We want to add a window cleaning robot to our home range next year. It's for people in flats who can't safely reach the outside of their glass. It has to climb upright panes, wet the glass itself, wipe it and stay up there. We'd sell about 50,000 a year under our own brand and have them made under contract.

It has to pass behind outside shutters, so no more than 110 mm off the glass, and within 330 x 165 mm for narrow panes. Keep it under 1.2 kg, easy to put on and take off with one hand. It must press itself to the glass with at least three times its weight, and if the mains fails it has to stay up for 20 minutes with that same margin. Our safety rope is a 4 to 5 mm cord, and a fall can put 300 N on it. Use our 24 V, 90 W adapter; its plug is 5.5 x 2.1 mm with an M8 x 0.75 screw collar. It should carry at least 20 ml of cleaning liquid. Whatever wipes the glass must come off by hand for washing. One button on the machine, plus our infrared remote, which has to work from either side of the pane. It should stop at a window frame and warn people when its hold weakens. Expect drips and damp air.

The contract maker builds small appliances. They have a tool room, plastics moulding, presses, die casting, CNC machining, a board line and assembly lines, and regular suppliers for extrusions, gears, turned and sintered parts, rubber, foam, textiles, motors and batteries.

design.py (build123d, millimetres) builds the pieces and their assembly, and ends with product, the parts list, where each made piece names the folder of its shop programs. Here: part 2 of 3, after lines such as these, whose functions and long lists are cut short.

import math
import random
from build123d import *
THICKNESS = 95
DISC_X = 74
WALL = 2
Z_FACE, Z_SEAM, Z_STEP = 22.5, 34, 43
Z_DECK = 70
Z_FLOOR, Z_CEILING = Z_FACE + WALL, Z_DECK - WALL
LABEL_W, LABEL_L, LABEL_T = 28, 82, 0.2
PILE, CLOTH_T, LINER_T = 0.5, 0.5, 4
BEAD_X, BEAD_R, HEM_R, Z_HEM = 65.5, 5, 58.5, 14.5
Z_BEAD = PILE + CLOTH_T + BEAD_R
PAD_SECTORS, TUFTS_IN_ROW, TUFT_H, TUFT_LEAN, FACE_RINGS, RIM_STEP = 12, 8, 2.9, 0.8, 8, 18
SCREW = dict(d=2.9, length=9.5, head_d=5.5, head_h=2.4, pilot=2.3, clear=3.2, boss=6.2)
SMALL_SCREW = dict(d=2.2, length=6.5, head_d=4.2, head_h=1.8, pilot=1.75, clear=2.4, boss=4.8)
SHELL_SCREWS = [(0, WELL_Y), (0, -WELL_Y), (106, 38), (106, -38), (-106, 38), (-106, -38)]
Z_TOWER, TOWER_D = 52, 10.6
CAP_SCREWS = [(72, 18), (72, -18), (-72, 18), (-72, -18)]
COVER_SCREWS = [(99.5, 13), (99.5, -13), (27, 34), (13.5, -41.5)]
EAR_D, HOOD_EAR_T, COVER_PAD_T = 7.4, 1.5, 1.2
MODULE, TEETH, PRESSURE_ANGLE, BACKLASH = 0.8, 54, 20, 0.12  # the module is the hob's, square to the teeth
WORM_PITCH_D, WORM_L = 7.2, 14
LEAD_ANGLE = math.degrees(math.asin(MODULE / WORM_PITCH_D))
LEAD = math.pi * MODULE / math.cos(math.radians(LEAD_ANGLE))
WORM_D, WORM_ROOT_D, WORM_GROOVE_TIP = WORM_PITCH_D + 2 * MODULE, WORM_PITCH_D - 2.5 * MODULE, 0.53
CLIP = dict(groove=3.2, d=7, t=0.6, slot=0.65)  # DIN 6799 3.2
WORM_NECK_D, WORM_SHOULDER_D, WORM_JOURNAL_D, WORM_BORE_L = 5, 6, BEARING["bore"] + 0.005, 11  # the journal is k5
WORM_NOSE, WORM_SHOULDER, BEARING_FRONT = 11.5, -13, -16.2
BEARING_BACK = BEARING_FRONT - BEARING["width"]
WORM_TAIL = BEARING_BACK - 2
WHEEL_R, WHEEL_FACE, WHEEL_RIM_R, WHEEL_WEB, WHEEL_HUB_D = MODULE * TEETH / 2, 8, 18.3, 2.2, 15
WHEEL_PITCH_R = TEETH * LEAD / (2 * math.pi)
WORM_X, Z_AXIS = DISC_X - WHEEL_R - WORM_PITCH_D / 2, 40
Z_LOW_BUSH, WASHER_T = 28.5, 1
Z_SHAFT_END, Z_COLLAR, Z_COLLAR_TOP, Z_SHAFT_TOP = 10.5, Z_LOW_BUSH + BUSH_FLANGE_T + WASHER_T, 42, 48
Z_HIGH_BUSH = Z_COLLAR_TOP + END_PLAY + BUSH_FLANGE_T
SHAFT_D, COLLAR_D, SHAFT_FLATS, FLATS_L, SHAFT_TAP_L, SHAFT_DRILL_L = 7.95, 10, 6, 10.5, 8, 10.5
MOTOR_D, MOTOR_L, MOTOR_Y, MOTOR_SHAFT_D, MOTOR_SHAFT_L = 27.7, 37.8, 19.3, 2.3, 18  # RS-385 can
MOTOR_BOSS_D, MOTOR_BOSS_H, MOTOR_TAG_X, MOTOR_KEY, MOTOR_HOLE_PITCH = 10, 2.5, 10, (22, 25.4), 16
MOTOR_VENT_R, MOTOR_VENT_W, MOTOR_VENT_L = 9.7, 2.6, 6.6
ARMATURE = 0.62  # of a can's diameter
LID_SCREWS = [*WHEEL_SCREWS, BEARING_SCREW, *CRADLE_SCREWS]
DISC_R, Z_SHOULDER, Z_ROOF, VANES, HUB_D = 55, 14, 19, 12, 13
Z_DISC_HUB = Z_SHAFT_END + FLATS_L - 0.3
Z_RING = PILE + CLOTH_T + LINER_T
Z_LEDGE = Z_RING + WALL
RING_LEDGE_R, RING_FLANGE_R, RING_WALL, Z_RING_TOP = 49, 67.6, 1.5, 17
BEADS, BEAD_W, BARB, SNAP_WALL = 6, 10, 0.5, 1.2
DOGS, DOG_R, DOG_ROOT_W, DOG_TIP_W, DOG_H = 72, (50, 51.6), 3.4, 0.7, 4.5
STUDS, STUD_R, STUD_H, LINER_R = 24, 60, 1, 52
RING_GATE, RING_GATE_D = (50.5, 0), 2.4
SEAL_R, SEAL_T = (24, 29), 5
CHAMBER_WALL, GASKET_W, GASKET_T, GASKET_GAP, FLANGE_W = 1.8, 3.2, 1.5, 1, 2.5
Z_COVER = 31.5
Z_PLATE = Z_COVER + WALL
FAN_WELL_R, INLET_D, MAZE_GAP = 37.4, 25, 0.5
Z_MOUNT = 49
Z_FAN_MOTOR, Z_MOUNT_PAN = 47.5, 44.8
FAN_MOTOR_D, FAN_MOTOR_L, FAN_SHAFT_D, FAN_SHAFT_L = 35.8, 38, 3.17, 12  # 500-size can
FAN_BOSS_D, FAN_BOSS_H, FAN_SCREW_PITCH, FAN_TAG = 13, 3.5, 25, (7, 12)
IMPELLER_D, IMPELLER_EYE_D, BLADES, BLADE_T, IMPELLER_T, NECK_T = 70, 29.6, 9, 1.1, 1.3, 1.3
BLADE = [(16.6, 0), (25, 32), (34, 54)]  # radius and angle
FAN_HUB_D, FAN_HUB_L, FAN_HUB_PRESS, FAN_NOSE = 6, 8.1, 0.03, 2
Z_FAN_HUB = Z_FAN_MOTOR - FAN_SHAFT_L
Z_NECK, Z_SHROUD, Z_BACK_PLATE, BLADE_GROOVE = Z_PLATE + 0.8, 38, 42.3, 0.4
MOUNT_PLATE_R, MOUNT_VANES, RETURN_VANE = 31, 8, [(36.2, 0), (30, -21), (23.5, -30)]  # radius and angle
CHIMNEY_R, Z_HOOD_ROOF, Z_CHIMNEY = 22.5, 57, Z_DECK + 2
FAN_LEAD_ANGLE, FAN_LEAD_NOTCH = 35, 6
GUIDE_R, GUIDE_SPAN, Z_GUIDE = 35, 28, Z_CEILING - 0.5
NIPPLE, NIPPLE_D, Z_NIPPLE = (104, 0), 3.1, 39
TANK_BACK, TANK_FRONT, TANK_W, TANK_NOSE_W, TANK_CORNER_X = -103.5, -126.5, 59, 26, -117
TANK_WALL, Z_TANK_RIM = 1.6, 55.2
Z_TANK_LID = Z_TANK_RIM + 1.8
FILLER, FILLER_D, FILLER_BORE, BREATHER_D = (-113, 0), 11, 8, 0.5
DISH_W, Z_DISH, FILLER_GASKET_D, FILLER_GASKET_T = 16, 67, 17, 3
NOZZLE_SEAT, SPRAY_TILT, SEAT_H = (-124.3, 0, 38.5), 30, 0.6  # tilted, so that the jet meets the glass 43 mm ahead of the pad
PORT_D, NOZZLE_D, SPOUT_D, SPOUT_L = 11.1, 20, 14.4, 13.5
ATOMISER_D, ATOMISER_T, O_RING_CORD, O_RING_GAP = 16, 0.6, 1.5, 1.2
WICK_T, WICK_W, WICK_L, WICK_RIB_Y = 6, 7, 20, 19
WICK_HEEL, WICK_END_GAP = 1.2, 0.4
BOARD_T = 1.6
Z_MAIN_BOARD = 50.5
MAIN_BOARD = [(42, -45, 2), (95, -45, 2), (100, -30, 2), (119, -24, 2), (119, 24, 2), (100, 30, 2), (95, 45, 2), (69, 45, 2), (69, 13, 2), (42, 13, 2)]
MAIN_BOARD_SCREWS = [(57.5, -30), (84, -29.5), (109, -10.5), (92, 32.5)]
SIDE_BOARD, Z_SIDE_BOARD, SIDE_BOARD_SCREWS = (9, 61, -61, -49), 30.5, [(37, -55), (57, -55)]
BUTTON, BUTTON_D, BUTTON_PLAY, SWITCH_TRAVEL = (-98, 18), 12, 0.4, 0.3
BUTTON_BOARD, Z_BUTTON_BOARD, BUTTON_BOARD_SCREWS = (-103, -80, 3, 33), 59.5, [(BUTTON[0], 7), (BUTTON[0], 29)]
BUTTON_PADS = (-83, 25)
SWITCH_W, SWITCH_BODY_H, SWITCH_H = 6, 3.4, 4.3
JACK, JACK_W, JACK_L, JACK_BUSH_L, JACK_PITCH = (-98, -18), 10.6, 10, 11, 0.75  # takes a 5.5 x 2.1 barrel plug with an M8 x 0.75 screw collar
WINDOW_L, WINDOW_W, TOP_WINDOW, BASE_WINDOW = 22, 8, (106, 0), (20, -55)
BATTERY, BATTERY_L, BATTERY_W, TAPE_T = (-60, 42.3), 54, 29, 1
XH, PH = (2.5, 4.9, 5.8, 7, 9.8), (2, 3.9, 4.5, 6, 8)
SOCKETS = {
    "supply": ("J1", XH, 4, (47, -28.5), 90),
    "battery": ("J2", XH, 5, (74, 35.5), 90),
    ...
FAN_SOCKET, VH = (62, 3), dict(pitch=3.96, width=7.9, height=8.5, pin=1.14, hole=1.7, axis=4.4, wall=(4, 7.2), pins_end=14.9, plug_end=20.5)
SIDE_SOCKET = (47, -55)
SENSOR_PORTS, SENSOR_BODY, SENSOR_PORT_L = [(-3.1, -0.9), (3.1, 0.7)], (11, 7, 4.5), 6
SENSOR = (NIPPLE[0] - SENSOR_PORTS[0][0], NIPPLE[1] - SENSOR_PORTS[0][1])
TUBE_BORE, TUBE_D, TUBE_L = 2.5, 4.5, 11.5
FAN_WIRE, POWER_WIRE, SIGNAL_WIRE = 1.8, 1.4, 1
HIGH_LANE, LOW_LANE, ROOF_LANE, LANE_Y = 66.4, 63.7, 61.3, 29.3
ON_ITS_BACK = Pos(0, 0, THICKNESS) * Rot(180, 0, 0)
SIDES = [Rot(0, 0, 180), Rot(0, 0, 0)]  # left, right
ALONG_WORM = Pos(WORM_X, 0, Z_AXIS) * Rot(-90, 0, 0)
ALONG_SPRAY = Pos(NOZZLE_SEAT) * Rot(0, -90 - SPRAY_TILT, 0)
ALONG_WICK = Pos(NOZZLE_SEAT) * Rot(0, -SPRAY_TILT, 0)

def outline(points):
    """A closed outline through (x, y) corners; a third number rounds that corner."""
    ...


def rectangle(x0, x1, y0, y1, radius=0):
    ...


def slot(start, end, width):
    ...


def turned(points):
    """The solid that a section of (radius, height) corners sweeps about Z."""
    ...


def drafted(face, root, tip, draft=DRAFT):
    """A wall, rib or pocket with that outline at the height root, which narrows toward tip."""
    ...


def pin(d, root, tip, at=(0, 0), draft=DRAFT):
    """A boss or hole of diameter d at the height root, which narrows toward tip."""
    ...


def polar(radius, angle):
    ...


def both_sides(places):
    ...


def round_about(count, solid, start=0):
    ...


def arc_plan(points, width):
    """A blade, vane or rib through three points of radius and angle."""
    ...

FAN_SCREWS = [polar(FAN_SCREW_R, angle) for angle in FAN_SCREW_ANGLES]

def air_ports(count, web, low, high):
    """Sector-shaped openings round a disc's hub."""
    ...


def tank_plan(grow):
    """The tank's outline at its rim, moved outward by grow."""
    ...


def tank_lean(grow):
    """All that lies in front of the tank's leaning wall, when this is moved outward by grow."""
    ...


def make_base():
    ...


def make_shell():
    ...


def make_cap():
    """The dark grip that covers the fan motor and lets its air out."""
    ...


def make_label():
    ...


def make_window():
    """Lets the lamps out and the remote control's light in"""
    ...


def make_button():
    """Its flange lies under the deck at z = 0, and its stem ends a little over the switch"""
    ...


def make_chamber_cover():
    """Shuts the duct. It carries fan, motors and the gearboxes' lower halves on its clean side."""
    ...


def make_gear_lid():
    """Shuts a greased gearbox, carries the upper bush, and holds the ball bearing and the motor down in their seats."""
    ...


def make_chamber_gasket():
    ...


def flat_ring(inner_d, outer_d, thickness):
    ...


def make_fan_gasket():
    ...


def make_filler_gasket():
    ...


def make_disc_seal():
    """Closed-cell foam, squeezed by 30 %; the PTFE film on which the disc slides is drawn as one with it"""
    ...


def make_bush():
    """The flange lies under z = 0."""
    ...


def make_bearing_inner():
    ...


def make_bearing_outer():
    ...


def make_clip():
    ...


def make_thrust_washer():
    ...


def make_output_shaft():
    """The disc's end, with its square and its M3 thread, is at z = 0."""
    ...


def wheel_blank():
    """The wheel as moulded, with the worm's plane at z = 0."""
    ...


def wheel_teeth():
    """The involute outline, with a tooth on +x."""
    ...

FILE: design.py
def make_worm_wheel():
    twist = math.degrees(WHEEL_FACE * math.tan(math.radians(LEAD_ANGLE)) / WHEEL_PITCH_R)
    ends = [Pos(0, 0, way * WHEEL_FACE / 2) * Rot(0, 0, way * twist / 2) * wheel_teeth() for way in (-1, 1)]
    inside = pin(2 * WHEEL_RIM_R + 1, -WHEEL_FACE, WHEEL_FACE, draft=0)
    with BuildPart() as wheel:
        add(Solid.make_loft(ends, ruled=True).cut(inside))
        add(wheel_blank() & inside)
    return wheel.part


def make_worm():
    """One start, right-handed. The motor's shaft is pressed into the end at +z; at the other end a ball bearing,
    between a shoulder and a clip, takes the thrust both ways."""
    r, half, neck, shoulder, journal = WORM_D / 2, WORM_L / 2, WORM_NECK_D / 2, WORM_SHOULDER_D / 2, WORM_JOURNAL_D / 2
    bore, root, slot_r, slot_end = MOTOR_SHAFT_D / 2 - 0.015, WORM_ROOT_D / 2, CLIP["groove"] / 2, BEARING_BACK - CLIP["slot"]
    mouth = WORM_GROOVE_TIP / 2 + (r + 0.1 - root) * math.tan(math.radians(PRESSURE_ANGLE))
    groove = Plane.XZ * outline([(root, -WORM_GROOVE_TIP / 2), (r + 0.1, -mouth), (r + 0.1, mouth), (root, WORM_GROOVE_TIP / 2)])
    one_turn = Solid.sweep(groove, Edge.make_helix(LEAD, LEAD, root), is_frenet=True)
    with BuildPart() as worm:
        add(Rot(0, 0, 90) * turned([
            (0, WORM_TAIL), (journal - 0.3, WORM_TAIL), (journal, WORM_TAIL + 0.3), (journal, slot_end), (slot_r, slot_end), (slot_r, BEARING_BACK),
            (journal, BEARING_BACK), (journal, BEARING_FRONT), (shoulder, BEARING_FRONT), (shoulder, WORM_SHOULDER), (neck, WORM_SHOULDER),
            (neck, -half), (r, -half), (r, half), (neck, half), (neck, WORM_NOSE - 0.3), (neck - 0.3, WORM_NOSE),
            (bore + 0.2, WORM_NOSE), (bore, WORM_NOSE - 0.2), (bore, WORM_NOSE - WORM_BORE_L), (0, WORM_NOSE - WORM_BORE_L - 0.65)]))
        turns = math.ceil(half / LEAD + 0.5)
        for k in range(-turns, turns):
            add(Pos(0, 0, k * LEAD) * one_turn, mode=Mode.SUBTRACT)
    return worm.part


def can_motor(d, length, boss_d, boss_h, shaft_d):
    """A motor's can with its two bearing bosses; the front face is at z = 0, the can along +z."""
    r, hub, bore = d / 2, boss_d / 2, shaft_d / 2 + 0.03
    gap = ARMATURE * r + 0.4
    return turned([(bore, -boss_h), (hub, -boss_h, 0.5), (hub, 0), (r, 0, 1), (r, length, 1.5), (hub, length), (hub, length + 2.5, 0.5), (bore, length + 2.5),
                   (bore, length - 6), (gap, length - 6), (gap, 6), (bore, 6)])


def make_drive_motor():
    """Cooling air goes in at the rear vents and out at the face's inner vent; the can's side window takes the cradle's key."""
    reach = (MOTOR_VENT_L - MOTOR_VENT_W) / 2
    vent = slot((MOTOR_VENT_R, -reach), (MOTOR_VENT_R, reach), MOTOR_VENT_W)
    with BuildPart() as motor:
        add(can_motor(MOTOR_D, MOTOR_L, MOTOR_BOSS_D, MOTOR_BOSS_H, MOTOR_SHAFT_D))
        add(drafted(rectangle(-1.1, 1.1, MOTOR_D / 2 - 1.5, MOTOR_D), *MOTOR_KEY, 0), mode=Mode.SUBTRACT)
        add(round_about(2, pin(2.5, 0, 4, (MOTOR_HOLE_PITCH / 2, 0), 0), 45), mode=Mode.SUBTRACT)
        add(round_about(2, drafted(vent, 0, 12, 0)) + round_about(2, drafted(vent, MOTOR_L - 12, MOTOR_L, 0), 90), mode=Mode.SUBTRACT)
        with Locations((-MOTOR_TAG_X, 0), (MOTOR_TAG_X, 0)):
            add(drafted(rectangle(-1.2, 1.2, -0.25, 0.25), MOTOR_L, MOTOR_L + 3, 0))
    return motor.part


def motor_rotor(can_d, length, d, out):
    with BuildPart() as rotor:
        add(pin(d, -out, length + 2.5, draft=0))
        chamfer(rotor.edges().filter_by(GeomType.CIRCLE), 0.2)
        add(pin(ARMATURE * can_d, 6.1, length - 6.1, draft=0))
    return rotor.part


def make_drive_rotor():
    return motor_rotor(MOTOR_D, MOTOR_L, MOTOR_SHAFT_D, MOTOR_SHAFT_L)


# ---------------------------------------------------------------- disc, ring and pad
def hub_socket(grow):
    """The square hole that takes the output shaft."""
    with BuildSketch() as plan:
        RectangleRounded(SHAFT_FLATS + 2 * grow, SHAFT_FLATS + 2 * grow, 0.4 + grow)
    return plan.face()


def make_disc():
    """The suction cup: a dish with vanes, whose skirt seals all round on the pad ring's ledge"""
    r, under, foot = DISC_R, Z_ROOF - WALL, Z_SHAFT_END - WALL
    with BuildPart() as disc:
        add(turned([(0, Z_ROOF), (r - 12, Z_ROOF, 8), (r - 1.5, Z_SHOULDER), (r - 0.1, Z_SHOULDER), (r, Z_LEDGE), (r - 1.8, Z_LEDGE),
                    (r - 1.9, Z_SHOULDER - WALL), (r - 12.4, under, 6), (0, under)]))
        vane = drafted(rectangle(HUB_D / 2 - 1, r - 0.7, -0.65, 0.65), Z_ROOF, Z_LEDGE)
        dish = turned([(5, Z_ROOF - 1), (r - 12.2, Z_ROOF - 1), (r - 1, Z_SHOULDER - 1.2), (r - 1, Z_LEDGE + 1), (12, Z_LEDGE + 1), (5, foot + 1)])
        add(round_about(VANES, vane & dish, 15))
        add([pin(HUB_D, under, foot), pin(HUB_D, Z_ROOF, Z_DISC_HUB)])
        add([Rot(0, 0, 15) * port for port in air_ports(VANES, 2.4, under, Z_ROOF + 1)], mode=Mode.SUBTRACT)
        add([drafted(hub_socket(0.05), Z_SHAFT_END, Z_DISC_HUB, 0), drafted(hub_socket(0.45), Z_DISC_HUB, Z_DISC_HUB - 0.4, 44),
             pin(3.3, foot, Z_SHAFT_END, draft=0)], mode=Mode.SUBTRACT)
    return disc.part


def make_pad_ring():
    """Carries the pad. The disc's vanes drop between its dogs and drive it; its beads catch the disc's shoulder on ramps
    of 45 degrees, so that it pulls off by hand; its studs sink into the liner and turn the pad"""
    r, hem = DISC_R + 0.2, Z_BEAD + BEAD_R
    barb, catch = DISC_R - 0.1 - BARB, Z_SHOULDER + BARB + 0.05
    with BuildPart() as ring:
        add(turned([(RING_LEDGE_R, Z_RING), (RING_FLANGE_R, Z_RING, 0.6), (RING_FLANGE_R, Z_LEDGE, 0.6), (BEAD_X, Z_LEDGE),
                    (BEAD_X - 0.1, hem), (BEAD_X - RING_WALL, hem), (BEAD_X - RING_WALL - 0.1, Z_LEDGE),
                    (r + SNAP_WALL + 0.15, Z_LEDGE), (r + SNAP_WALL, Z_RING_TOP, 0.3), (r + 0.12, Z_RING_TOP), (r, Z_LEDGE), (RING_LEDGE_R, Z_LEDGE)]))
        bead = Plane.XZ * outline([(barb, catch), (barb + 1.2, catch - 1.2), (barb + 1.2, Z_RING_TOP), (r + 0.2, Z_RING_TOP), (barb, catch + 0.3)])
        span = math.degrees(BEAD_W / r)
        add(round_about(BEADS, Solid.revolve(bead, span, Axis.Z), -span / 2))
        root = Pos(0, 0, Z_LEDGE) * rectangle(*DOG_R, -DOG_ROOT_W / 2, DOG_ROOT_W / 2)
        tip = Pos(0, 0, Z_LEDGE + DOG_H) * rectangle(DOG_R[0] + 0.15, DOG_R[1] - 0.15, -DOG_TIP_W / 2, DOG_TIP_W / 2)
        add(round_about(DOGS, Solid.make_loft([root.outer_wire(), tip.outer_wire()], ruled=True), 180 / DOGS))
        add(round_about(STUDS, pin(2, Z_RING, Z_RING - STUD_H, (STUD_R, 0), 20)))
        add(pin(RING_GATE_D + 0.2, Z_RING, Z_RING - STUD_H, RING_GATE, 5))  # the gate's pip, clear of the liner
    return ring.part


def pad_section():
    """Stations across the pad from its flat middle to the hem: radius, height, the way the pile points, the pile's length."""
    low, top = Z_BEAD - BEAD_R, Z_BEAD + BEAD_R
    face = [(BEAD_X - 2 * k, low, -90, PILE * max(0, 1 - k / (FACE_RINGS - 2))) for k in range(FACE_RINGS, 0, -1)]
    rim = []
    for angle in range(-90, 90, RIM_STEP):
        x, z = polar(BEAD_R, angle)
        rim.append((BEAD_X + x, Z_BEAD + z, angle, min(TUFT_H, PILE * (Z_BEAD + z) ** 2)))
    hem = [(BEAD_X, top, 90, 0), (BEAD_X - 2, top, 90, 0), (HEM_R + 2.5, top, 90, 0), (HEM_R + 0.6, top + 0.5, 45, 0),
           (HEM_R, Z_HEM - 1.7, 0, 0), (HEM_R, Z_HEM, 0, 0)]
    return face + rim + hem


def pad_skin(depth):
    """The cloth's inner side, or with a depth its outer one, and its edge at the hem.

    A sector is lofted through arcs, of which every other one carries tufts of uneven length and lean."""
    lie, count, sector, arcs = random.Random(1), 2 * TUFTS_IN_ROW, 360 / PAD_SECTORS, []
    for row, (radius, z, way, pile) in enumerate(pad_section()):
        points = []
        for k in range(count):
            tuft = row % 2 and (k + row // 2) % 2
            stand = pile * (lie.uniform(0.55, 1) if tuft else lie.uniform(0, 0.25))
            along, across = (lie.uniform(-TUFT_LEAN, TUFT_LEAN) * stand / TUFT_H for _ in range(2))
            out, up = (a + b for a, b in zip(polar(depth + stand, way), polar(across, way + 90)))
            points.append(Vector(*polar(radius + out, k * sector / count + math.degrees(along / radius)), z + up))
        tangents = [polar(radius * math.radians(sector / count), angle) for angle in (90, 90 + sector)]
        arcs.append(Edge.make_spline([*points, points[0].rotate(Axis.Z, sector)], tangents, parameters=list(range(count + 1)), scale=False))
    middle, hem = (Wire(round_about(PAD_SECTORS, arc)) for arc in (arcs[0], arcs[-1]))
    return [Face(middle), *round_about(PAD_SECTORS, Shell.make_loft([Wire([arc]) for arc in arcs]).face())], hem


def make_pad():
    (outer, outer_hem), (inner, inner_hem) = pad_skin(CLOTH_T), pad_skin(0)
    with BuildPart() as pad:
        add(Solid(Shell([*outer, Face(outer_hem, [inner_hem]), *inner])), clean=False)
    return pad.part


def make_pad_liner():
    """A ring of closed-cell foam, which presses the cloth evenly on the glass and is the suction cup's lip"""
    return flat_ring(2 * LINER_R, 2 * BEAD_X, LINER_T)


# ---------------------------------------------------------------- fan
def make_fan_hub():
    """Knurled outside and moulded into the impeller; it is pressed on until it is flush with the end of the motor's shaft, at z = 0."""
    r, bore = FAN_HUB_D / 2, (FAN_SHAFT_D - FAN_HUB_PRESS) / 2
    with BuildPart() as hub:
        add(turned([(bore, 0), (r, 0), (r, FAN_HUB_L), (bore + 0.3, FAN_HUB_L), (bore, FAN_HUB_L - 0.3)]))
    return hub.part


def make_impeller():
    """Centrifugal, with backward-curved blades: it draws through the inlet in the middle of the chamber cover, and throws the air out at its rim."""
    top, bore, nose = Z_BACK_PLATE + IMPELLER_T, FAN_HUB_D / 2, Z_FAN_HUB + FAN_NOSE
    with BuildPart() as impeller:
        add(turned([(bore, nose), (bore + 1.6, nose), (bore + 1.9, Z_BACK_PLATE, 1), (IMPELLER_D / 2, Z_BACK_PLATE), (IMPELLER_D / 2, top), (bore, top)]))
        add(round_about(BLADES, drafted(arc_plan(BLADE, BLADE_T + 0.1), Z_BACK_PLATE, Z_SHROUD - BLADE_GROOVE)))
    return impeller.part


def make_shroud():
    """Closes the impeller; the blades are welded into its grooves."""
    eye, under = IMPELLER_EYE_D / 2, Z_SHROUD - IMPELLER_T - 0.1
    with BuildPart() as shroud:
        add(turned([(eye + 0.05, Z_NECK), (eye + NECK_T - 0.05, Z_NECK), (eye + NECK_T, under), (IMPELLER_D / 2, under),
                    (IMPELLER_D / 2, Z_SHROUD), (eye, Z_SHROUD, 0.5)]))
        add(round_about(BLADES, drafted(arc_plan(BLADE, BLADE_T + 0.2), Z_SHROUD, Z_SHROUD - BLADE_GROOVE, 0)), mode=Mode.SUBTRACT)
    return shroud.part


def fan_flange(bore_r):
    """The ring with four ears that mount and hood share."""
    with BuildSketch() as plan:
        Circle(FAN_WELL_R + WALL + 0.3)
        for at in FAN_SCREWS:
            add(slot((0, 0), at, EAR_D))
        Circle(bore_r, mode=Mode.SUBTRACT)
        with Locations(*FAN_SCREWS):
            Circle(SCREW["clear"] / 2, mode=Mode.SUBTRACT)
    return plan.face()


def make_fan_mount():
    """A cup for the motor, joined to a ring that pilots in the fan well by return vanes, which turn the air's swirl into pressure."""
    cup, top, well = FAN_MOTOR_D / 2 + 0.15, Z_MOUNT + WALL, FAN_WELL_R
    hole = FAN_BOSS_D / 2 + 0.05
    with BuildPart() as mount:
        add(drafted(fan_flange(well - 1.7), Z_MOUNT, top, 0))
        add(turned([(well - 1.7, Z_MOUNT), (well - 1.6, Z_MOUNT - 2.5), (well - 0.5, Z_MOUNT - 2.5), (well - 0.2, Z_MOUNT)]))
        add(turned([(hole, Z_MOUNT_PAN), (cup + 1.7, Z_MOUNT_PAN, 1), (cup + 1.8, Z_MOUNT), (MOUNT_PLATE_R, Z_MOUNT), (MOUNT_PLATE_R, top), (cup + 1.8, top),
                    (cup + 1.7, top + 3), (cup + 0.2, top + 3), (cup, Z_FAN_MOTOR), (hole, Z_FAN_MOTOR)]))
        add(round_about(MOUNT_VANES, drafted(arc_plan(RETURN_VANE, 1.6), Z_MOUNT, Z_HOOD_ROOF - 0.8, 1.5)))
        with Locations((-FAN_SCREW_PITCH / 2, 0), (FAN_SCREW_PITCH / 2, 0)):
            add(turned([(0, Z_MOUNT_PAN), (3.4, Z_MOUNT_PAN), (1.6, Z_MOUNT_PAN + 1.8), (1.6, Z_FAN_MOTOR), (0, Z_FAN_MOTOR)]), mode=Mode.SUBTRACT)
    return mount.part


def fan_lead_notch():
    """The fan's lead leaves the chimney here, and a bead of silicone shuts the notch round it"""
    notch = rectangle(CHIMNEY_R - 2, CHIMNEY_R + 4, -FAN_LEAD_NOTCH / 2, FAN_LEAD_NOTCH / 2)
    return Rot(0, 0, FAN_LEAD_ANGLE) * drafted(notch, Z_CHIMNEY, Z_HOOD_ROOF + WALL + 1.2, 3)


def make_fan_hood():
    """Turns the air inward and leads it up round the motor into the cap. The leads that cross the body lie between its chimney and two ribs."""
    foot, r, roof, top = Z_MOUNT + WALL, FAN_WELL_R, Z_HOOD_ROOF, Z_CHIMNEY
    with BuildPart() as hood:
        add(turned([(r, foot), (r + WALL, foot), (r + 1.8, roof + WALL, 3), (CHIMNEY_R + WALL, roof + WALL, 1), (CHIMNEY_R + 1.7, top),
                    (CHIMNEY_R - 0.15, top), (CHIMNEY_R, roof, 2.5), (r - 0.1, roof, 1.2)]))
        add(drafted(fan_flange(r + 1), foot, foot + HOOD_EAR_T, 0))
        guide = arc_plan([(GUIDE_R, 90 + k * GUIDE_SPAN / 2) for k in (-1, 0, 1)], 1.4)
        add(round_about(2, drafted(guide, roof + WALL, Z_GUIDE)))
        add(fan_lead_notch(), mode=Mode.SUBTRACT)
    return hood.part


def make_fan_motor():
    with BuildPart() as motor:
        add(can_motor(FAN_MOTOR_D, FAN_MOTOR_L, FAN_BOSS_D, FAN_BOSS_H, FAN_SHAFT_D))
        add([pin(3, 0, 5, (x, 0), 0) for x in (-FAN_SCREW_PITCH / 2, FAN_SCREW_PITCH / 2)], mode=Mode.SUBTRACT)
        add(round_about(4, drafted(slot((9.5, -2.5), (9.5, 2.5), 2), FAN_MOTOR_L - 1.5, FAN_MOTOR_L, 0)), mode=Mode.SUBTRACT)
        tag = drafted(rectangle(-0.25, 0.25, -1.4, 1.4), FAN_MOTOR_L, FAN_MOTOR_L + 4, 0)
        add([Rot(0, 0, FAN_LEAD_ANGLE) * Pos(FAN_TAG[0], way * FAN_TAG[1]) * tag for way in (-1, 1)])
    return motor.part


def make_fan_rotor():
    return motor_rotor(FAN_MOTOR_D, FAN_MOTOR_L, FAN_SHAFT_D, FAN_SHAFT_L)


# ---------------------------------------------------------------- spray
def tank_body(grow, floor):
    """The tank's outside, or with a negative grow its inside."""
    return drafted(tank_plan(grow), Z_TANK_RIM, floor).cut(tank_lean(grow))


def tank_port(grow):
    """The wick's way through the atomiser's seat."""
    return Pos(NOZZLE_SEAT) * Rot(0, -90, 0) * pin(PORT_D + 2 * grow, 4, -7)


def wick_ribs(front, back, root, face):
    """Two ribs of the tank or its lid, from the height root to that face of the wick's crossbar."""
    beyond = ALONG_WICK * drafted(rectangle(-40, 40, -40, 40), face, -math.copysign(40, face), 0)
    tip = NOZZLE_SEAT[2] + WICK_L * math.sin(math.radians(SPRAY_TILT))
    return [drafted(rectangle(front, back, y - 0.7, y + 0.7), root, tip).cut(beyond) for y in (-WICK_RIB_Y, WICK_RIB_Y)]


def make_tank():
    room = ATOMISER_D / 2 + 0.2
    with BuildPart() as tank:
        add(tank_body(0, Z_FLOOR))
        with BuildSketch(Plane(ALONG_SPRAY)):
            Circle(NOZZLE_D / 2)
        extrude(amount=4, dir=(1, 0, 0))
        add(ALONG_SPRAY * turned([(room, 0), (room + 0.95, 0), (room + 0.7, 0.4), (room + 0.25, 0.4)]))  # centres the nozzle
        add([tank_body(-TANK_WALL, Z_FLOOR + TANK_WALL), tank_port(0)], mode=Mode.SUBTRACT)
        add(wick_ribs(TANK_BACK - 5.5, TANK_BACK - 0.8, Z_FLOOR + 1, -WICK_T / 2))
    return tank.part


def make_tank_lid():
    with BuildPart() as lid:
        add(drafted(tank_plan(0), Z_TANK_RIM, Z_TANK_LID))
        add(drafted(tank_plan(-TANK_WALL - 0.1), Z_TANK_RIM, Z_TANK_RIM - 1.5, 3).cut(drafted(tank_plan(-TANK_WALL - 1.2), Z_TANK_RIM - 1.5, Z_TANK_RIM, 0)))
        add(wick_ribs(TANK_BACK - 8.5, TANK_BACK - 5, Z_TANK_RIM, WICK_T / 2 - 0.3))
        add(pin(FILLER_D + 0.2, Z_TANK_LID, Z_DISH, FILLER))
        add(pin(FILLER_BORE + 0.25, Z_TANK_RIM, Z_DISH, FILLER), mode=Mode.SUBTRACT)
    return lid.part


def make_tank_plug():
    """Its head lies in the filler's dish at z = 0, and has a tab to pull it by; a pinhole lets air in as the water goes."""
    r = FILLER_BORE / 2 + 0.25
    with BuildPart() as plug:
        add(turned([(0, 0), (r - 1.6, 0), (r - 1.5, -6), (r - 0.5, -6), (r, -5), (r, 0), (6.5, 0), (6.5, 1.6, 0.8), (0, 1.6)]))
        add(drafted(slot((5, 0), (9, 0), 5), 0.4, 1.6, 0))
        add(pin(BREATHER_D, 0, 1.6, draft=0), mode=Mode.SUBTRACT)
    return plug.part


def nozzle_notch():
    """The way out for the atomiser's leads."""
    return drafted(rectangle(ATOMISER_D / 2 - 1, NOZZLE_D / 2 + 1, -2, 2), 0, 2 * O_RING_GAP + 0.2, 3)


def make_nozzle():
    """Welded to the tank at z = 0, it squeezes the atomiser between two O-rings."""
    r, room, deep, end = NOZZLE_D / 2, ATOMISER_D / 2 + 0.2, 2 * O_RING_GAP + ATOMISER_T, SPOUT_L
    with BuildPart() as nozzle:
        add(turned([(room + 1, 0), (r + 0.2, 0), (r + 0.1, deep + 1.4, 0.6), (SPOUT_D / 2, deep + 1.4), (SPOUT_D / 2 - 0.1, end),
                    (SPOUT_D / 2 - 1.1, end), (3.8, deep), (room, deep), (room, 0.7), (room + 1, 0.7)]))
        add(nozzle_notch(), mode=Mode.SUBTRACT)
    return nozzle.part


def make_atomiser():
    with BuildPart() as atomiser:
        add(pin(ATOMISER_D, 0, ATOMISER_T, draft=0))
        add(pin(8, ATOMISER_T, 0.1, draft=0), mode=Mode.SUBTRACT)
    return atomiser.part


def make_o_ring():
    with BuildPart() as ring:
        Torus((ATOMISER_D - O_RING_CORD) / 2, O_RING_CORD / 2)
    return ring.part


def wick_plan():
    """A T of felt that brings water from either end of the tank to the atomiser; its stem passes the atomiser's seat at x = 0.
    Its heel is squeezed against the tank's back wall and keeps its tip pressed on the mesh; the end walls centre it."""
    back, front, tip, w = WICK_L + WICK_HEEL, WICK_L - 4, -O_RING_GAP, WICK_W / 2
    reach = TANK_W / 2 - TANK_WALL - WICK_END_GAP
    half = [(back, reach, 1), (front, reach, 1), (front, w, 1), (tip, w, 1)]
    return outline(half + [(x, -y, r) for x, y, r in half[::-1]])


def make_wick():
    with BuildPart() as wick:
        extrude(wick_plan(), WICK_T, dir=(0, 0, 1))
    return wick.part


# ---------------------------------------------------------------- electrics
def bare_board(plan, holes):
    with BuildPart() as board:
        extrude(plan, BOARD_T, dir=(0, 0, 1))
        add([pin(d, 0, BOARD_T, at, 0) for at, d in holes], mode=Mode.SUBTRACT)
    return board.part


def make_main_board():
    fan_pins = [((FAN_SOCKET[0] + way * VH["pitch"] / 2, FAN_SOCKET[1]), VH["hole"]) for way in (-1, 1)]
    return bare_board(outline(MAIN_BOARD), [(at, SCREW["clear"]) for at in MAIN_BOARD_SCREWS] + fan_pins)


def make_side_board():
    return bare_board(rectangle(*SIDE_BOARD, 1), [(at, SMALL_SCREW["clear"]) for at in SIDE_BOARD_SCREWS])


def make_button_board():
    return bare_board(rectangle(*BUTTON_BOARD, 1), [(at, SMALL_SCREW["clear"]) for at in BUTTON_BOARD_SCREWS])


def make_socket(family, poles):
    """A shrouded header, with the slot that keys its plug."""
    pitch, over, deep, high, _ = family
    half = ((poles - 1) * pitch + over) / 2
    with BuildPart() as socket:
        add(drafted(rectangle(-half, half, -deep / 2, deep / 2), 0, high, 0))
        add(drafted(rectangle(0.7 - half, half - 0.7, 0.7 - deep / 2, deep / 2 - 0.7), 1.8, high, 0), mode=Mode.SUBTRACT)
        add(drafted(rectangle(-0.8, 0.8, -deep, 0), 2.5, high, 0), mode=Mode.SUBTRACT)
    return socket.part

def make_plug(family, poles):
    pitch, over, deep, high, mated = family
    half = ((poles - 1) * pitch + over) / 2 - 0.68
    with BuildPart() as plug:
        add(drafted(rectangle(-half, half, 0.68 - deep / 2, deep / 2 - 0.68), 1.8, mated, 0))
        add(drafted(rectangle(-0.7, 0.7, -deep / 2, 0), 3, mated, 0))
        add(drafted(rectangle(-half - 0.6, half + 0.6, 0.68 - deep / 2, deep / 2 - 0.68), mated - 0.8, mated, 0))
    return plug.part


def fan_socket_pins(size, start):
    """The two square pins of the fan's socket, from start along y."""
    half = size / 2
    return [drafted(rectangle(x - half, x + half, start, VH["pins_end"]), VH["axis"] - half, VH["axis"] + half, 0) for x in (-VH["pitch"] / 2, VH["pitch"] / 2)]


def make_fan_socket():
    """A wall with two angled pins, and the ramp on which the plug's latch catches"""
    half, foot = VH["width"] / 2, VH["pin"] / 2
    with BuildPart() as socket:
        add(drafted(rectangle(-half, half, *VH["wall"]), 0, VH["height"], 0))
        add(drafted(rectangle(1 - half, half - 1, VH["wall"][1], VH["pins_end"] - 1.5), VH["height"] - 1.2, VH["height"], 0))
        add(fan_socket_pins(VH["pin"], -foot))
        add([drafted(rectangle(x - foot, x + foot, -foot, foot), -BOARD_T - 2, VH["axis"], 0) for x in (-VH["pitch"] / 2, VH["pitch"] / 2)])
    return socket.part


def make_fan_plug():
    half = VH["width"] / 2
    with BuildPart() as plug:
        add(drafted(rectangle(-half, half, VH["wall"][1], VH["plug_end"]), 0.6, VH["height"] - 1.3, 0))
        add(drafted(rectangle(-2.5, 2.5, VH["pins_end"], VH["plug_end"]), VH["height"] - 1.3, VH["height"] + 0.5, 0))
        add(fan_socket_pins(VH["pin"] - 0.04, 0), mode=Mode.SUBTRACT)
    return plug.part


def make_pressure_sensor():
    """It hangs under z = 0. One port takes the tube from the chamber, the other is open to the room."""
    length, width, high = SENSOR_BODY
    with BuildPart() as sensor:
        Box(length, width, high, align=(Align.CENTER, Align.CENTER, Align.MAX))
        add([pin(NIPPLE_D, -high, -high - SENSOR_PORT_L, at, 0) for at in SENSOR_PORTS])
        add([pin(1, -high - SENSOR_PORT_L, -high, at, 0) for at in SENSOR_PORTS], mode=Mode.SUBTRACT)
    return sensor.part


def make_pressure_tube():
    return flat_ring(TUBE_BORE, TUBE_D, TUBE_L)


def make_switch():
    with BuildPart() as switch:
        Box(SWITCH_W, SWITCH_W, SWITCH_BODY_H, align=(Align.CENTER, Align.CENTER, Align.MIN))
        add(pin(3.6, SWITCH_BODY_H - 1 - SWITCH_TRAVEL, SWITCH_BODY_H, draft=0), mode=Mode.SUBTRACT)
    return switch.part


def make_switch_plunger():
    with BuildPart() as plunger:
        add(pin(3.5, SWITCH_BODY_H - 1, SWITCH_H, draft=0))
    return plunger.part


def make_battery():
    """Four 14500 cells, two by two, in a shrink sleeve."""
    with BuildPart() as battery:
        with BuildSketch(Plane.YZ):
            RectangleRounded(BATTERY_W, BATTERY_W, 7)
        extrude(amount=BATTERY_L / 2, both=True)
        fillet(battery.edges().filter_by(Axis.X, reverse=True), 1.5)
    return battery.part


def make_battery_tape():
    with BuildPart() as tape:
        with BuildSketch():
            RectangleRounded(BATTERY_L - 8, 14, 1)
        extrude(amount=TAPE_T)
    return tape.part


def make_jack():
    """Its shoulder lies under the deck at z = 0; the plug's collar screws onto the thread that stands over the nut."""
    half = JACK_W / 2
    with BuildPart() as jack:
        add(drafted(rectangle(-half, half, -half, half, 1), 0, -JACK_L, 0))
        add(turned([(0, 0), (4, 0), (4, JACK_BUSH_L), (2.85, JACK_BUSH_L), (2.85, 1.5), (1, 1.5), (1, JACK_BUSH_L - 1.5), (0, JACK_BUSH_L - 1.5)]))
        add([drafted(rectangle(-0.25, 0.25, y, y + 3), -JACK_L, -JACK_L - 3, 0) for y in (-3.6, 0.6)])
    return jack.part


# ---------------------------------------------------------------- standard parts
def make_jack_nut():
    with BuildPart() as nut:
        with BuildSketch():
            RegularPolygon(6.5, 6, major_radius=False)
            Circle(4, mode=Mode.SUBTRACT)
        extrude(amount=4)
    return nut.part


def pan_screw(d, length, head_d, head_h, tip_d, tip_l):
    """The head bears at z = 0, and has a cross recess."""
    with BuildPart() as screw:
        add(turned([(0, -length), (tip_d / 2, -length), (d / 2, tip_l - length), (d / 2, 0), (head_d / 2, 0), (head_d / 2, head_h, head_h / 2), (0, head_h)]))
        for turn in (0, 90):
            add(Rot(0, 0, turn) * drafted(rectangle(-d / 2, d / 2, -d / 8, d / 8), head_h / 2, head_h, 0), mode=Mode.SUBTRACT)
    return screw.part


def make_tapping_screw(sizes):
    return pan_screw(sizes["d"], sizes["length"], sizes["head_d"], sizes["head_h"], 0.2 * sizes["d"], 0.8 * sizes["d"])


def make_disc_screw():
    return pan_screw(3, 8, 5.6, 2.4, 2.3, 0.35)


def make_disc_washer():
    return flat_ring(3.2, 7, 0.5)


def make_fan_motor_screw():
    with BuildPart() as screw:
        add(turned([(0, -6), (1.2, -6), (1.5, -5.7), (1.5, -1.86), (3.36, 0), (0, 0)]))
        with BuildSketch():
            RegularPolygon(1, 6, major_radius=False)
        extrude(amount=-1.1, mode=Mode.SUBTRACT)
    return screw.part


# ---------------------------------------------------------------- leads
def place(x, y, z):
    """A point of the robot as it lies on its back."""
    return [round(x, 3), round(-y, 3), round(THICKNESS - z, 3)]


def wire(colour, d, corners):
    """A wire through these corners, each bent to a little over three diameters."""
    points = [Vector(*corner) for corner in corners]
    ways = [(b - a).normalized() for a, b in zip(points, points[1:])]
    stations = [(points[0], ways[0])]
    for corner, come, go in zip(points[1:], ways, ways[1:]):
        back = 3.15 * d * math.tan(math.radians(come.get_angle(go)) / 2)
        stations += [(corner - come * back, come), (corner + go * back, go)]
    stations.append((points[-1], ways[-1]))
    stations = [s for s, after in zip(stations, stations[1:]) if (after[0] - s[0]).length > 0.6] + stations[-1:]
    return {"d": d, "finish": colour, "through": [["frame", place(*p), [round(v, 3) for v in (w.X, -w.Y, -w.Z)]] for p, w in stations]}


def ribbon(colours, d, corners, ends=None):
    """Wires side by side. A corner is a place and the step from wire to wire there; ends are each wire's own last corners."""
    spread = lambda k: [Vector(*at) + Vector(*step) * (k - (len(colours) - 1) / 2) for *at, step in corners] + (ends[k] if ends else [])
    return [wire(f"{colour} plastic", d, spread(k)) for k, colour in enumerate(colours)]


def lead(socket, colours, d, rise, corners, ends=None):
    """The wires of an upright plug. They rise to the height rise; a corner without a step has the plug's."""
    _, (pitch, *_, mated), _, at, turn = SOCKETS[socket]
    corners = [(*at, Z_MAIN_BOARD + BOARD_T + mated), (*at, rise), *corners]
    return ribbon(colours, d, [c if len(c) > 3 else (*c, polar(pitch, turn)) for c in corners], ends)


def service_loop(x, width, y, turn_y, z, pitch):
    """A sideways loop in a lead that runs toward -x: its slack lets the shell be held clear while the lead is plugged in."""
    way = math.copysign(pitch, turn_y - y)
    return [(x, y, z, (way, pitch)), (x, turn_y, z, (way, pitch)), (x - width, turn_y, z, (-way, pitch)), (x - width, y, z, (-way, pitch))]


def motor_ends(side):
    """The last corners of the wires to a drive motor's tags: one runs under the rear bearing, the other straight on."""
    y, near, far = side * (MOTOR_Y + MOTOR_L + 1.8), side * WORM_X + MOTOR_TAG_X, side * WORM_X - MOTOR_TAG_X
    return [[(near + 10, y, Z_AXIS), (near + 1.2, y, Z_AXIS)], [(near + 14, y, Z_AXIS - 7), (far, y, Z_AXIS - 7), (far, y, Z_AXIS - 0.25)]]


def fan_lead():
    """From the side-entry plug over the hood's roof, through the chimney's notch and up beside the motor."""
    x, y, z = FAN_SOCKET[0], FAN_SOCKET[1] + VH["plug_end"], Z_MAIN_BOARD + BOARD_T + VH["axis"]
    riser, tags, pair = polar((FAN_MOTOR_D / 2 + CHIMNEY_R) / 2, FAN_LEAD_ANGLE), Z_FAN_MOTOR + FAN_MOTOR_L + 2, polar(2, FAN_LEAD_ANGLE + 90)
    ends = [[Vector(FAN_TAG[0] + 0.25, way * FAN_TAG[1], tags).rotate(Axis.Z, FAN_LEAD_ANGLE)] for way in (-1, 1)]
    return ribbon(("red", "black"), FAN_WIRE, [
        (x, y, z, (VH["pitch"], 0)), (x, y + 8, z, (VH["pitch"], 2)), (*polar(55, FAN_LEAD_ANGLE), z + 3, (0, 2.2)),
        (*polar(42, FAN_LEAD_ANGLE), ROOF_LANE, pair), (*riser, ROOF_LANE, pair), (*riser, tags, pair)], ends)


def leads():
    """Those that cross the body lie in the two channels on the fan's hood, clear of the shell's bosses and ribs."""
    power, signal, board_top = (0, 1.5), (0, 1.1), Z_BUTTON_BOARD + BOARD_T
    disc = (ALONG_SPRAY * Pos(0, 0, O_RING_GAP + ATOMISER_T / 2)).position
    stacked, jack_tags, pack = (-0.6, 0, 1), Z_CEILING - JACK_L - 2, BATTERY[0] + BATTERY_L / 2
    right_x, left_y, side_x = SOCKETS["right motor"][3][0], SOCKETS["left motor"][3][1], SOCKETS["side board"][3][0]
    return [
        *lead("supply", ("red", "red", "black", "black"), POWER_WIRE, HIGH_LANE,
              [(38, -28.5, HIGH_LANE), (22, -LANE_Y, HIGH_LANE, power), *service_loop(-44, 14, -LANE_Y, 15, HIGH_LANE, power[1]),
               (-68, -LANE_Y, HIGH_LANE, power), (-84, JACK[1], jack_tags, (0, 2)), (JACK[0] + 0.25, JACK[1], jack_tags, (0, 2))]),
        *lead("battery", ("red", "red", "white", "black", "black"), POWER_WIRE, HIGH_LANE,
              [(60, 35.5, HIGH_LANE), (25, LANE_Y, HIGH_LANE, power), (-14, LANE_Y, HIGH_LANE, (0.8, 1.5)), (-22, 43.5, 62, (0.8, 1.6)),
               (-22, 43.5, 48, power), (pack, 43.5, 48, power)]),
        *fan_lead(),
        *lead("right motor", ("red", "black"), POWER_WIRE, HIGH_LANE, [(right_x, 46.6, HIGH_LANE), (right_x, 46.6, 50)], motor_ends(1)),
        *lead("left motor", ("black", "red"), POWER_WIRE, HIGH_LANE,
              [(38, left_y, HIGH_LANE), (28, left_y, ROOF_LANE), (15, -LANE_Y, ROOF_LANE, power), (-15, -LANE_Y, ROOF_LANE, (-0.9, 1.5)),
               (-21, -43, ROOF_LANE - 1, (-1.6, 0.4)), (-19, -54, 50, (-1.6, 0))], motor_ends(-1)[::-1]),
        *lead("atomiser", ("red", "black"), SIGNAL_WIRE, LOW_LANE,
              [(38, -18, LOW_LANE), (24, -LANE_Y, LOW_LANE, signal), (-30, -LANE_Y, LOW_LANE, signal), (-68, -35, 60, (0, 1.4)), (-92, -31.1, 46, (0, 0, 1.5)),
               (-118.5, -31.1, disc.Z, stacked), (disc.X, -20, disc.Z, stacked), (disc.X, -ATOMISER_D / 2, disc.Z, stacked)]),
        *lead("button", ["white"] * 4, SIGNAL_WIRE, LOW_LANE,
              [(60, 21.5, LOW_LANE), (38, LANE_Y, LOW_LANE, (0, 1.2)), *service_loop(-41, 10, LANE_Y, -15, LOW_LANE, signal[1]),
               (-60, LANE_Y, LOW_LANE, signal), (-72, BUTTON_PADS[1], LOW_LANE), (*BUTTON_PADS, LOW_LANE + 0.7), (*BUTTON_PADS, board_top)]),
        *lead("side board", ["white"] * 4, SIGNAL_WIRE, LOW_LANE,
              [(side_x, -47.2, LOW_LANE), (side_x, -47.2, 55), (*SIDE_SOCKET, 44), (*SIDE_SOCKET, Z_SIDE_BOARD + BOARD_T + PH[4])]),
    ]


def copies(name, count, first=1):
    return [f"{name}-{k}" for k in range(first, first + count)]


def made(material, finish, folder):
    return {"folder": folder, "material": material, "finish": finish}


def bought(name, finish, material, grams, **more):
    return {"bought": name, "finish": finish, "material": material, "grams": grams, **more}


def put(*names, way=(0, 0, -1), travel=70):
    """An assembly step. Pieces come from the cap's side, unless a way is given."""
    return {"put": list(names), "from": list(way), "travel": travel}


if __name__ == "__main__":
    frame = ON_ITS_BACK
    discs = [frame * side * Pos(DISC_X, 0) for side in SIDES]
    worms = [frame * side * ALONG_WORM for side in SIDES]
    spray = lambda out: frame * ALONG_SPRAY * Pos(0, 0, out)
    upside_down = Rot(180, 0, 0)
    on_board = lambda family, poles: [frame * Pos(*at, Z_MAIN_BOARD + BOARD_T) * Rot(0, 0, turn)
                                      for _, f, n, at, turn in SOCKETS.values() if (f, n) == (family, poles)]
    ph4_places = on_board(PH, 4) + [frame * Pos(*SIDE_SOCKET, Z_SIDE_BOARD + BOARD_T)]
    fan_socket_place = frame * Pos(*FAN_SOCKET, Z_MAIN_BOARD + BOARD_T)
    switch_place = frame * Pos(*BUTTON, Z_BUTTON_BOARD + BOARD_T)

    pad, liner, pad_ring, disc, seal = make_pad(), make_pad_liner(), make_pad_ring(), make_disc(), make_disc_seal()
    shaft, wheel, bush, washer = make_output_shaft(), make_worm_wheel(), make_bush(), make_thrust_washer()
    worm, motor, rotor, gear_lid = make_worm(), make_drive_motor(), make_drive_rotor(), make_gear_lid()
    bearing_inner, bearing_outer, clip = make_bearing_inner(), make_bearing_outer(), make_clip()
    window, o_ring = make_window(), make_o_ring()
    screw, small_screw = make_tapping_screw(SCREW), make_tapping_screw(SMALL_SCREW)
    disc_screw, disc_washer, fan_motor_screw = make_disc_screw(), make_disc_washer(), make_fan_motor_screw()
    sockets = {kind: make_socket(*kind) for kind in ((XH, 2), (XH, 4), (XH, 5), (PH, 2), (PH, 4))}
    plugs = {kind: make_plug(*kind) for kind in sockets}

    assembly = Compound(children=[
        frame * make_base(),  # Base-1
        frame * make_shell(),  # Shell-1
        frame * make_cap(),  # Cap-1
        frame * Pos(0, 0, Z_FACE - LABEL_T) * make_label(),  # Label-1
        *[at * pad for at in discs],  # Pad
        *[at * Pos(0, 0, PILE + CLOTH_T) * liner for at in discs],  # Pad liner
        *[at * pad_ring for at in discs],  # Pad ring
        *[at * disc for at in discs],  # Disc
        *[at * Pos(0, 0, Z_FACE - SEAL_T) * seal for at in discs],  # Disc seal
        *[at * Pos(0, 0, Z_SHAFT_END) * shaft for at in discs],  # Output shaft
        *[at * Pos(0, 0, Z_AXIS) * wheel for at in discs],  # Worm wheel
        *[at * Pos(0, 0, Z_COLLAR - WASHER_T) * washer for at in discs],  # Thrust washer
        *[at * Pos(0, 0, Z_LOW_BUSH) * upside_down * bush for at in discs],  # Bush
        *[at * Pos(0, 0, Z_HIGH_BUSH) * bush for at in discs],  # Bush
        *[at * Pos(0, 0, Z_SHAFT_END - WALL - 0.5) * disc_washer for at in discs],  # Disc washer
        *[at * Pos(0, 0, Z_SHAFT_END - WALL - 0.5) * upside_down * disc_screw for at in discs],  # Disc screw
        *[at * worm for at in worms],  # Worm
        *[at * Pos(0, 0, BEARING_BACK) * bearing_inner for at in worms],  # Bearing inner ring
        *[at * Pos(0, 0, BEARING_BACK) * bearing_outer for at in worms],  # Bearing outer ring
        *[at * Pos(0, 0, BEARING_BACK - CLIP["t"]) * clip for at in worms],  # Worm clip
        *[at * Pos(0, 0, MOTOR_Y) * motor for at in worms],  # Drive motor
        *[at * Pos(0, 0, MOTOR_Y) * rotor for at in worms],  # Drive rotor
        frame * Pos(0, 0, Z_COVER - GASKET_T) * make_chamber_gasket(),  # Chamber gasket-1
        frame * make_chamber_cover(),  # Chamber cover-1
        *[frame * side * gear_lid for side in SIDES],  # Gear lid
        frame * Pos(0, 0, Z_MOUNT - GASKET_T) * make_fan_gasket(),  # Fan gasket-1
        frame * make_fan_mount(),  # Fan mount-1
        frame * make_fan_hood(),  # Fan hood-1
        frame * Pos(0, 0, Z_FAN_MOTOR) * make_fan_motor(),  # Fan motor-1
        frame * Pos(0, 0, Z_FAN_MOTOR) * make_fan_rotor(),  # Fan rotor-1
        frame * Pos(0, 0, Z_FAN_HUB) * make_fan_hub(),  # Impeller hub-1
        frame * make_impeller(),  # Impeller-1
        frame * make_shroud(),  # Impeller shroud-1
        *[frame * Pos(way * FAN_SCREW_PITCH / 2, 0, Z_MOUNT_PAN) * upside_down * fan_motor_screw for way in (-1, 1)],  # Fan motor screw
        frame * make_tank(),  # Tank-1
        frame * make_tank_lid(),  # Tank lid-1
        frame * Pos(*FILLER, Z_DISH) * Rot(0, 0, 180) * make_tank_plug(),  # Tank plug-1
        frame * Pos(*FILLER, Z_TANK_LID) * make_filler_gasket(),  # Filler gasket-1
        frame * ALONG_WICK * Pos(0, 0, -WICK_T / 2) * make_wick(),  # Wick-1
        spray(O_RING_GAP) * make_atomiser(),  # Atomiser-1
        *[spray(O_RING_GAP / 2 + k * (O_RING_GAP + ATOMISER_T)) * o_ring for k in (0, 1)],  # Atomiser seal
        spray(0) * Rot(0, 0, -90) * make_nozzle(),  # Nozzle-1
        frame * Pos(0, 0, Z_MAIN_BOARD) * make_main_board(),  # Main board-1
        frame * Pos(0, 0, Z_SIDE_BOARD) * make_side_board(),  # Side board-1
        frame * Pos(0, 0, Z_BUTTON_BOARD) * make_button_board(),  # Button board-1
        frame * Pos(*SENSOR, Z_MAIN_BOARD) * make_pressure_sensor(),  # Pressure sensor-1
        frame * Pos(*NIPPLE, Z_PLATE) * make_pressure_tube(),  # Pressure tube-1
        *[at * sockets[XH, 2] for at in on_board(XH, 2)],  # Socket XH2
        *[at * sockets[XH, 4] for at in on_board(XH, 4)],  # Socket XH4
        *[at * sockets[XH, 5] for at in on_board(XH, 5)],  # Socket XH5
        *[at * sockets[PH, 2] for at in on_board(PH, 2)],  # Socket PH2
        *[at * sockets[PH, 4] for at in ph4_places],  # Socket PH4
        fan_socket_place * make_fan_socket(),  # Socket VH2-1
        *[at * plugs[XH, 2] for at in on_board(XH, 2)],  # Plug XH2
        *[at * plugs[XH, 4] for at in on_board(XH, 4)],  # Plug XH4
        *[at * plugs[XH, 5] for at in on_board(XH, 5)],  # Plug XH5
        *[at * plugs[PH, 2] for at in on_board(PH, 2)],  # Plug PH2
        *[at * plugs[PH, 4] for at in ph4_places],  # Plug PH4
        fan_socket_place * make_fan_plug(),  # Plug VH2-1
        switch_place * make_switch(),  # Switch-1
        switch_place * make_switch_plunger(),  # Switch plunger-1
        frame * Pos(*BUTTON, Z_CEILING) * make_button(),  # Button-1
        frame * Pos(*TOP_WINDOW, Z_CEILING) * Rot(0, 0, 90) * window,  # Lamp window-1
        frame * Pos(*BASE_WINDOW, Z_FLOOR) * upside_down * window,  # Lamp window-2
        frame * Pos(*JACK, Z_CEILING) * make_jack(),  # Power socket-1
        frame * Pos(*JACK, Z_DECK) * make_jack_nut(),  # Socket nut-1
        frame * Pos(*BATTERY, Z_FLOOR) * make_battery_tape(),  # Battery tape-1
        frame * Pos(*BATTERY, Z_FLOOR + TAPE_T + BATTERY_W / 2) * make_battery(),  # Battery-1
        *[frame * Pos(*at, Z_PLATE + COVER_PAD_T) * screw for at in both_sides(COVER_SCREWS)],  # Cover screw
        *[frame * Pos(*at, Z_AXIS + WALL) * screw for at in both_sides(LID_SCREWS)],  # Lid screw
        *[frame * Pos(*at, Z_MOUNT + WALL + HOOD_EAR_T) * screw for at in FAN_SCREWS],  # Hood screw
        *[frame * Pos(*at, Z_MAIN_BOARD + BOARD_T) * screw for at in MAIN_BOARD_SCREWS],  # Board screw
        *[frame * Pos(*at, Z_CEILING) * upside_down * screw for at in CAP_SCREWS],  # Cap screw
        *[frame * Pos(*at, Z_TOWER - WALL) * upside_down * screw for at in SHELL_SCREWS],  # Shell screw
        *[frame * Pos(*at, Z_SIDE_BOARD + BOARD_T) * small_screw for at in SIDE_BOARD_SCREWS],  # Small screw
        *[frame * Pos(*at, Z_BUTTON_BOARD) * upside_down * small_screw for at in BUTTON_BOARD_SCREWS],  # Small screw
    ])

    BLACK, WHITE, GREY = "#101112 plastic", "#ececf0 plastic", "#2a2b2e plastic"
    DRIVE_MOTOR = "brushed DC motor RS-385, 24 V 22 W, 30 mN m at 3800 rpm, knurled shaft, vented face"
    FAN_MOTOR = "brushed DC motor 36 x 38, 14.4 V 47 W, 15 mN m at 22500 rpm"
    TACT_SWITCH = "tactile switch 6 x 6 x 4.3, 50 mA, with its own return dome"
    CONNECTORS = {"XH2": 2, "XH4": 1, "XH5": 1, "PH2": 1, "PH4": 3, "VH2": 1}
    MAIN_SOCKETS = [*copies("Socket XH2", 2), "Socket XH4-1", "Socket XH5-1", "Socket PH2-1", *copies("Socket PH4", 2), "Socket VH2-1"]
    FROM_PADS, FROM_SPOUT = (0, 0, 1), (-math.cos(math.radians(SPRAY_TILT)), 0, math.sin(math.radians(SPRAY_TILT)))
    HANDS = ((1, "left", -1), (2, "right", 1))  # copy, name, sign of x
    WHEEL_LEAD = 2 * math.pi * WHEEL_R * WORM_PITCH_D / MODULE

    product = {
        "name": "Twin-disc window cleaning robot",
        "yearly": 50000,
        "pieces": {
            "Base": made("ABS", BLACK, "base"),
            "Shell": made("ABS", WHITE, "shell"),
            "Cap": made("ABS", GREY, "cap"),
            "Label": made("PET", "#dfe0e6 plastic", "label"),
            "Pad": made("fabric", "white fabric", "pad"),  # knitted microfibre pile, cut and sewn with an elastic hem
            "Pad liner": made("foam", "white foam", "pad_liner"),
            "Pad ring": made("PP", BLACK, "pad_ring"),
            "Disc": made("ABS", BLACK, "disc"),
            "Disc seal": made("foam", "dark grey foam", "disc_seal"),
            "Output shaft": {**made("stainless steel 303", "stainless steel", "output_shaft"),
                "threads": [{"male": False, "d": 3, "pitch": 0.5, "from": [0, 0, 0], "to": [0, 0, SHAFT_TAP_L]}]},
            "Worm wheel": made("acetal (POM)", "#f1efe6 plastic", "worm_wheel"),
            "Bush": made("sintered bronze", "bronze", "bush"),
            "Worm": made("brass C360", "brass", "worm"),
            "Chamber gasket": made("foam", "dark grey foam", "chamber_gasket"),
            "Chamber cover": made("ABS", BLACK, "chamber_cover"),
            "Gear lid": made("ABS", BLACK, "gear_lid"),
            "Fan gasket": made("foam", "dark grey foam", "fan_gasket"),
            "Fan mount": made("PC-ABS", BLACK, "fan_mount"),
            "Fan hood": made("PC-ABS", BLACK, "fan_hood"),
            "Impeller hub": made("brass C360", "brass", "impeller_hub"),
            "Impeller": made("PA6-GF30", GREY, "impeller"),
            "Impeller shroud": made("PA6-GF30", GREY, "impeller_shroud"),
            "Tank": made("ABS", WHITE, "tank"),
            "Tank lid": made("ABS", WHITE, "tank_lid"),
            "Nozzle": made("ABS", WHITE, "nozzle"),
            "Tank plug": made("silicone", "light grey rubber", "tank_plug"),
            "Filler gasket": made("foam", "dark grey foam", "filler_gasket"),
            "Wick": made("felt", "white felt", "wick"),
            "Button": made("PC", "clear", "button"),
            "Lamp window": made("PC", "clear", "lamp_window"),
            "Battery tape": made("foam", "dark grey foam", "battery_tape"),
            "Main board": made("FR4", "green", "main_board"),
            "Side board": made("FR4", "green", "side_board"),
            "Button board": made("FR4", "green", "button_board"),
            "Drive motor": bought(DRIVE_MOTOR, "zinc steel", "steel", 48),
            "Drive rotor": bought(DRIVE_MOTOR, "steel", "steel", 22),
            "Fan motor": bought(FAN_MOTOR, "zinc steel", "steel", 88,
                threads=[{"male": False, "d": 3, "pitch": 0.5, "from": [x, 0, 0], "to": [x, 0, 5]} for x in (-FAN_SCREW_PITCH / 2, FAN_SCREW_PITCH / 2)]),
            "Fan rotor": bought(FAN_MOTOR, "steel", "steel", 40),
            "Battery": bought("lithium-ion battery pack 4S 14500, 14.8 V 1000 mAh, 5 A, with protection board and thermistor", "#1459d8 plastic", "PVC", 92),
            "Atomiser": bought("ultrasonic piezo mesh atomiser disc 16 mm, 110 kHz 1.5 W", "stainless steel", "stainless steel 316", 0.6),
            "Pressure sensor": bought("differential pressure sensor XGZP6897D, 10 kPa, 3.3 V", "black plastic", "PPS-GF40", 0.6),
            "Pressure tube": bought(f"silicone tube {TUBE_BORE} x {TUBE_D}", "clear silicone", "silicone", 0.15),
            "Switch": bought(TACT_SWITCH, "black plastic", "PA6", 0.2),
            "Switch plunger": bought(TACT_SWITCH, "black plastic", "PA6", 0.05),
            **{f"Socket {kind}": bought(f"JST {kind[:2]} header, {kind[2]} poles", "white plastic", "PA6", 0.3) for kind in CONNECTORS},
            **{f"Plug {kind}": bought(f"JST {kind[:2]} plug housing with crimp contacts, {kind[2]} poles", "white plastic", "PA6", 0.3) for kind in CONNECTORS},
            "Thrust washer": bought("shim washer DIN 988 8 x 14 x 1, hardened", "steel", "spring steel", 0.8),
            "Atomiser seal": {"bought": "ORING 13x1.5", "material": "silicone"},
            "Bearing inner ring": {"bought": "BEARING 624"},
            "Bearing outer ring": {"bought": "BEARING 624"},
            "Worm clip": {"bought": "DIN6799 3.2"},
            "Power socket": bought("screw-lock DC socket 5.5 x 2.1, 24 V 5 A, splash-proof, M8 x 0.75 bush", "nickel", "brass C360", 5,
                threads=[{"male": True, "d": 8, "pitch": JACK_PITCH, "from": [0, 0, 0], "to": [0, 0, JACK_BUSH_L]}]),
            "Socket nut": {"bought": "ISO4035 M8x0.75"},
            "Disc screw": {"bought": "ISO7045 M3x8", "finish": "stainless steel"},  # with a nylon locking patch
            "Disc washer": {"bought": "ISO7089 M3", "finish": "stainless steel"},
            "Fan motor screw": {"bought": "ISO10642 M3x6"},  # with a nylon locking patch
            **{f"{use} screw": {"bought": "TAPPING 2.9x9.5"} for use in ("Cover", "Lid", "Hood", "Board", "Cap", "Shell")},
            "Small screw": {"bought": "TAPPING 2.2x6.5"},
        },
        "bodies": {
            "frame": ["Base-1"],
            **{f"{hand} disc": [f"{name}-{k}" for name in ("Output shaft", "Worm wheel", "Disc", "Disc screw", "Disc washer", "Pad ring", "Pad liner", "Pad")]
               for k, hand, _ in HANDS},
            **{f"{hand} worm": [f"{name}-{k}" for name in ("Worm", "Drive rotor", "Bearing inner ring", "Worm clip")] for k, hand, _ in HANDS},
            "fan": ["Fan rotor-1", "Impeller hub-1", "Impeller-1", "Impeller shroud-1"],
            "button": ["Button-1"],
            "plunger": ["Switch plunger-1"],
        },
        "joins": [
            *[join for k in (1, 2) for join in (
                [f"Bush-{k}", "Chamber cover-1", "press"], [f"Bush-{k + 2}", f"Gear lid-{k}", "press"],
                [f"Worm wheel-{k}", f"Output shaft-{k}", "overmould"], [f"Worm-{k}", f"Drive rotor-{k}", "press"],
                [f"Bearing inner ring-{k}", f"Worm-{k}", "press"], [f"Worm clip-{k}", f"Worm-{k}", "snap"],
                [f"Pad ring-{k}", f"Disc-{k}", "snap"], [f"Pad liner-{k}", f"Pad-{k}", "sew"], [f"Disc seal-{k}", "Base-1", "glue"])],
            ["Chamber gasket-1", "Chamber cover-1", "glue"], ["Filler gasket-1", "Tank lid-1", "glue"],
            ["Pressure tube-1", "Chamber cover-1", "press"], ["Pressure tube-1", "Pressure sensor-1", "press"],
            ["Label-1", "Base-1", "glue"], ["Lamp window-1", "Shell-1", "glue"], ["Lamp window-2", "Base-1", "glue"],
            ["Fan gasket-1", "Fan mount-1", "glue"], ["Impeller hub-1", "Fan rotor-1", "press"], ["Impeller-1", "Impeller hub-1", "overmould"],
            # Welded by ultrasound, and drawn with the energy directors melted down
            ["Impeller shroud-1", "Impeller-1", "weld"], ["Tank lid-1", "Tank-1", "weld"], ["Nozzle-1", "Tank-1", "weld"],
            ["Tank plug-1", "Tank lid-1", "press"],
            ["Battery tape-1", "Base-1", "glue"], ["Battery-1", "Battery tape-1", "glue"],
            *[[part, "Main board-1", "solder"] for part in (*MAIN_SOCKETS, "Pressure sensor-1")],
            ["Socket PH4-3", "Side board-1", "solder"], ["Switch-1", "Button board-1", "solder"],
            # The plugs come out again: the sockets' friction locks hold them
            *[[f"Plug {kind}-{k}", f"Socket {kind}-{k}", "press"] for kind, count in CONNECTORS.items() for k in range(1, count + 1)],
        ],
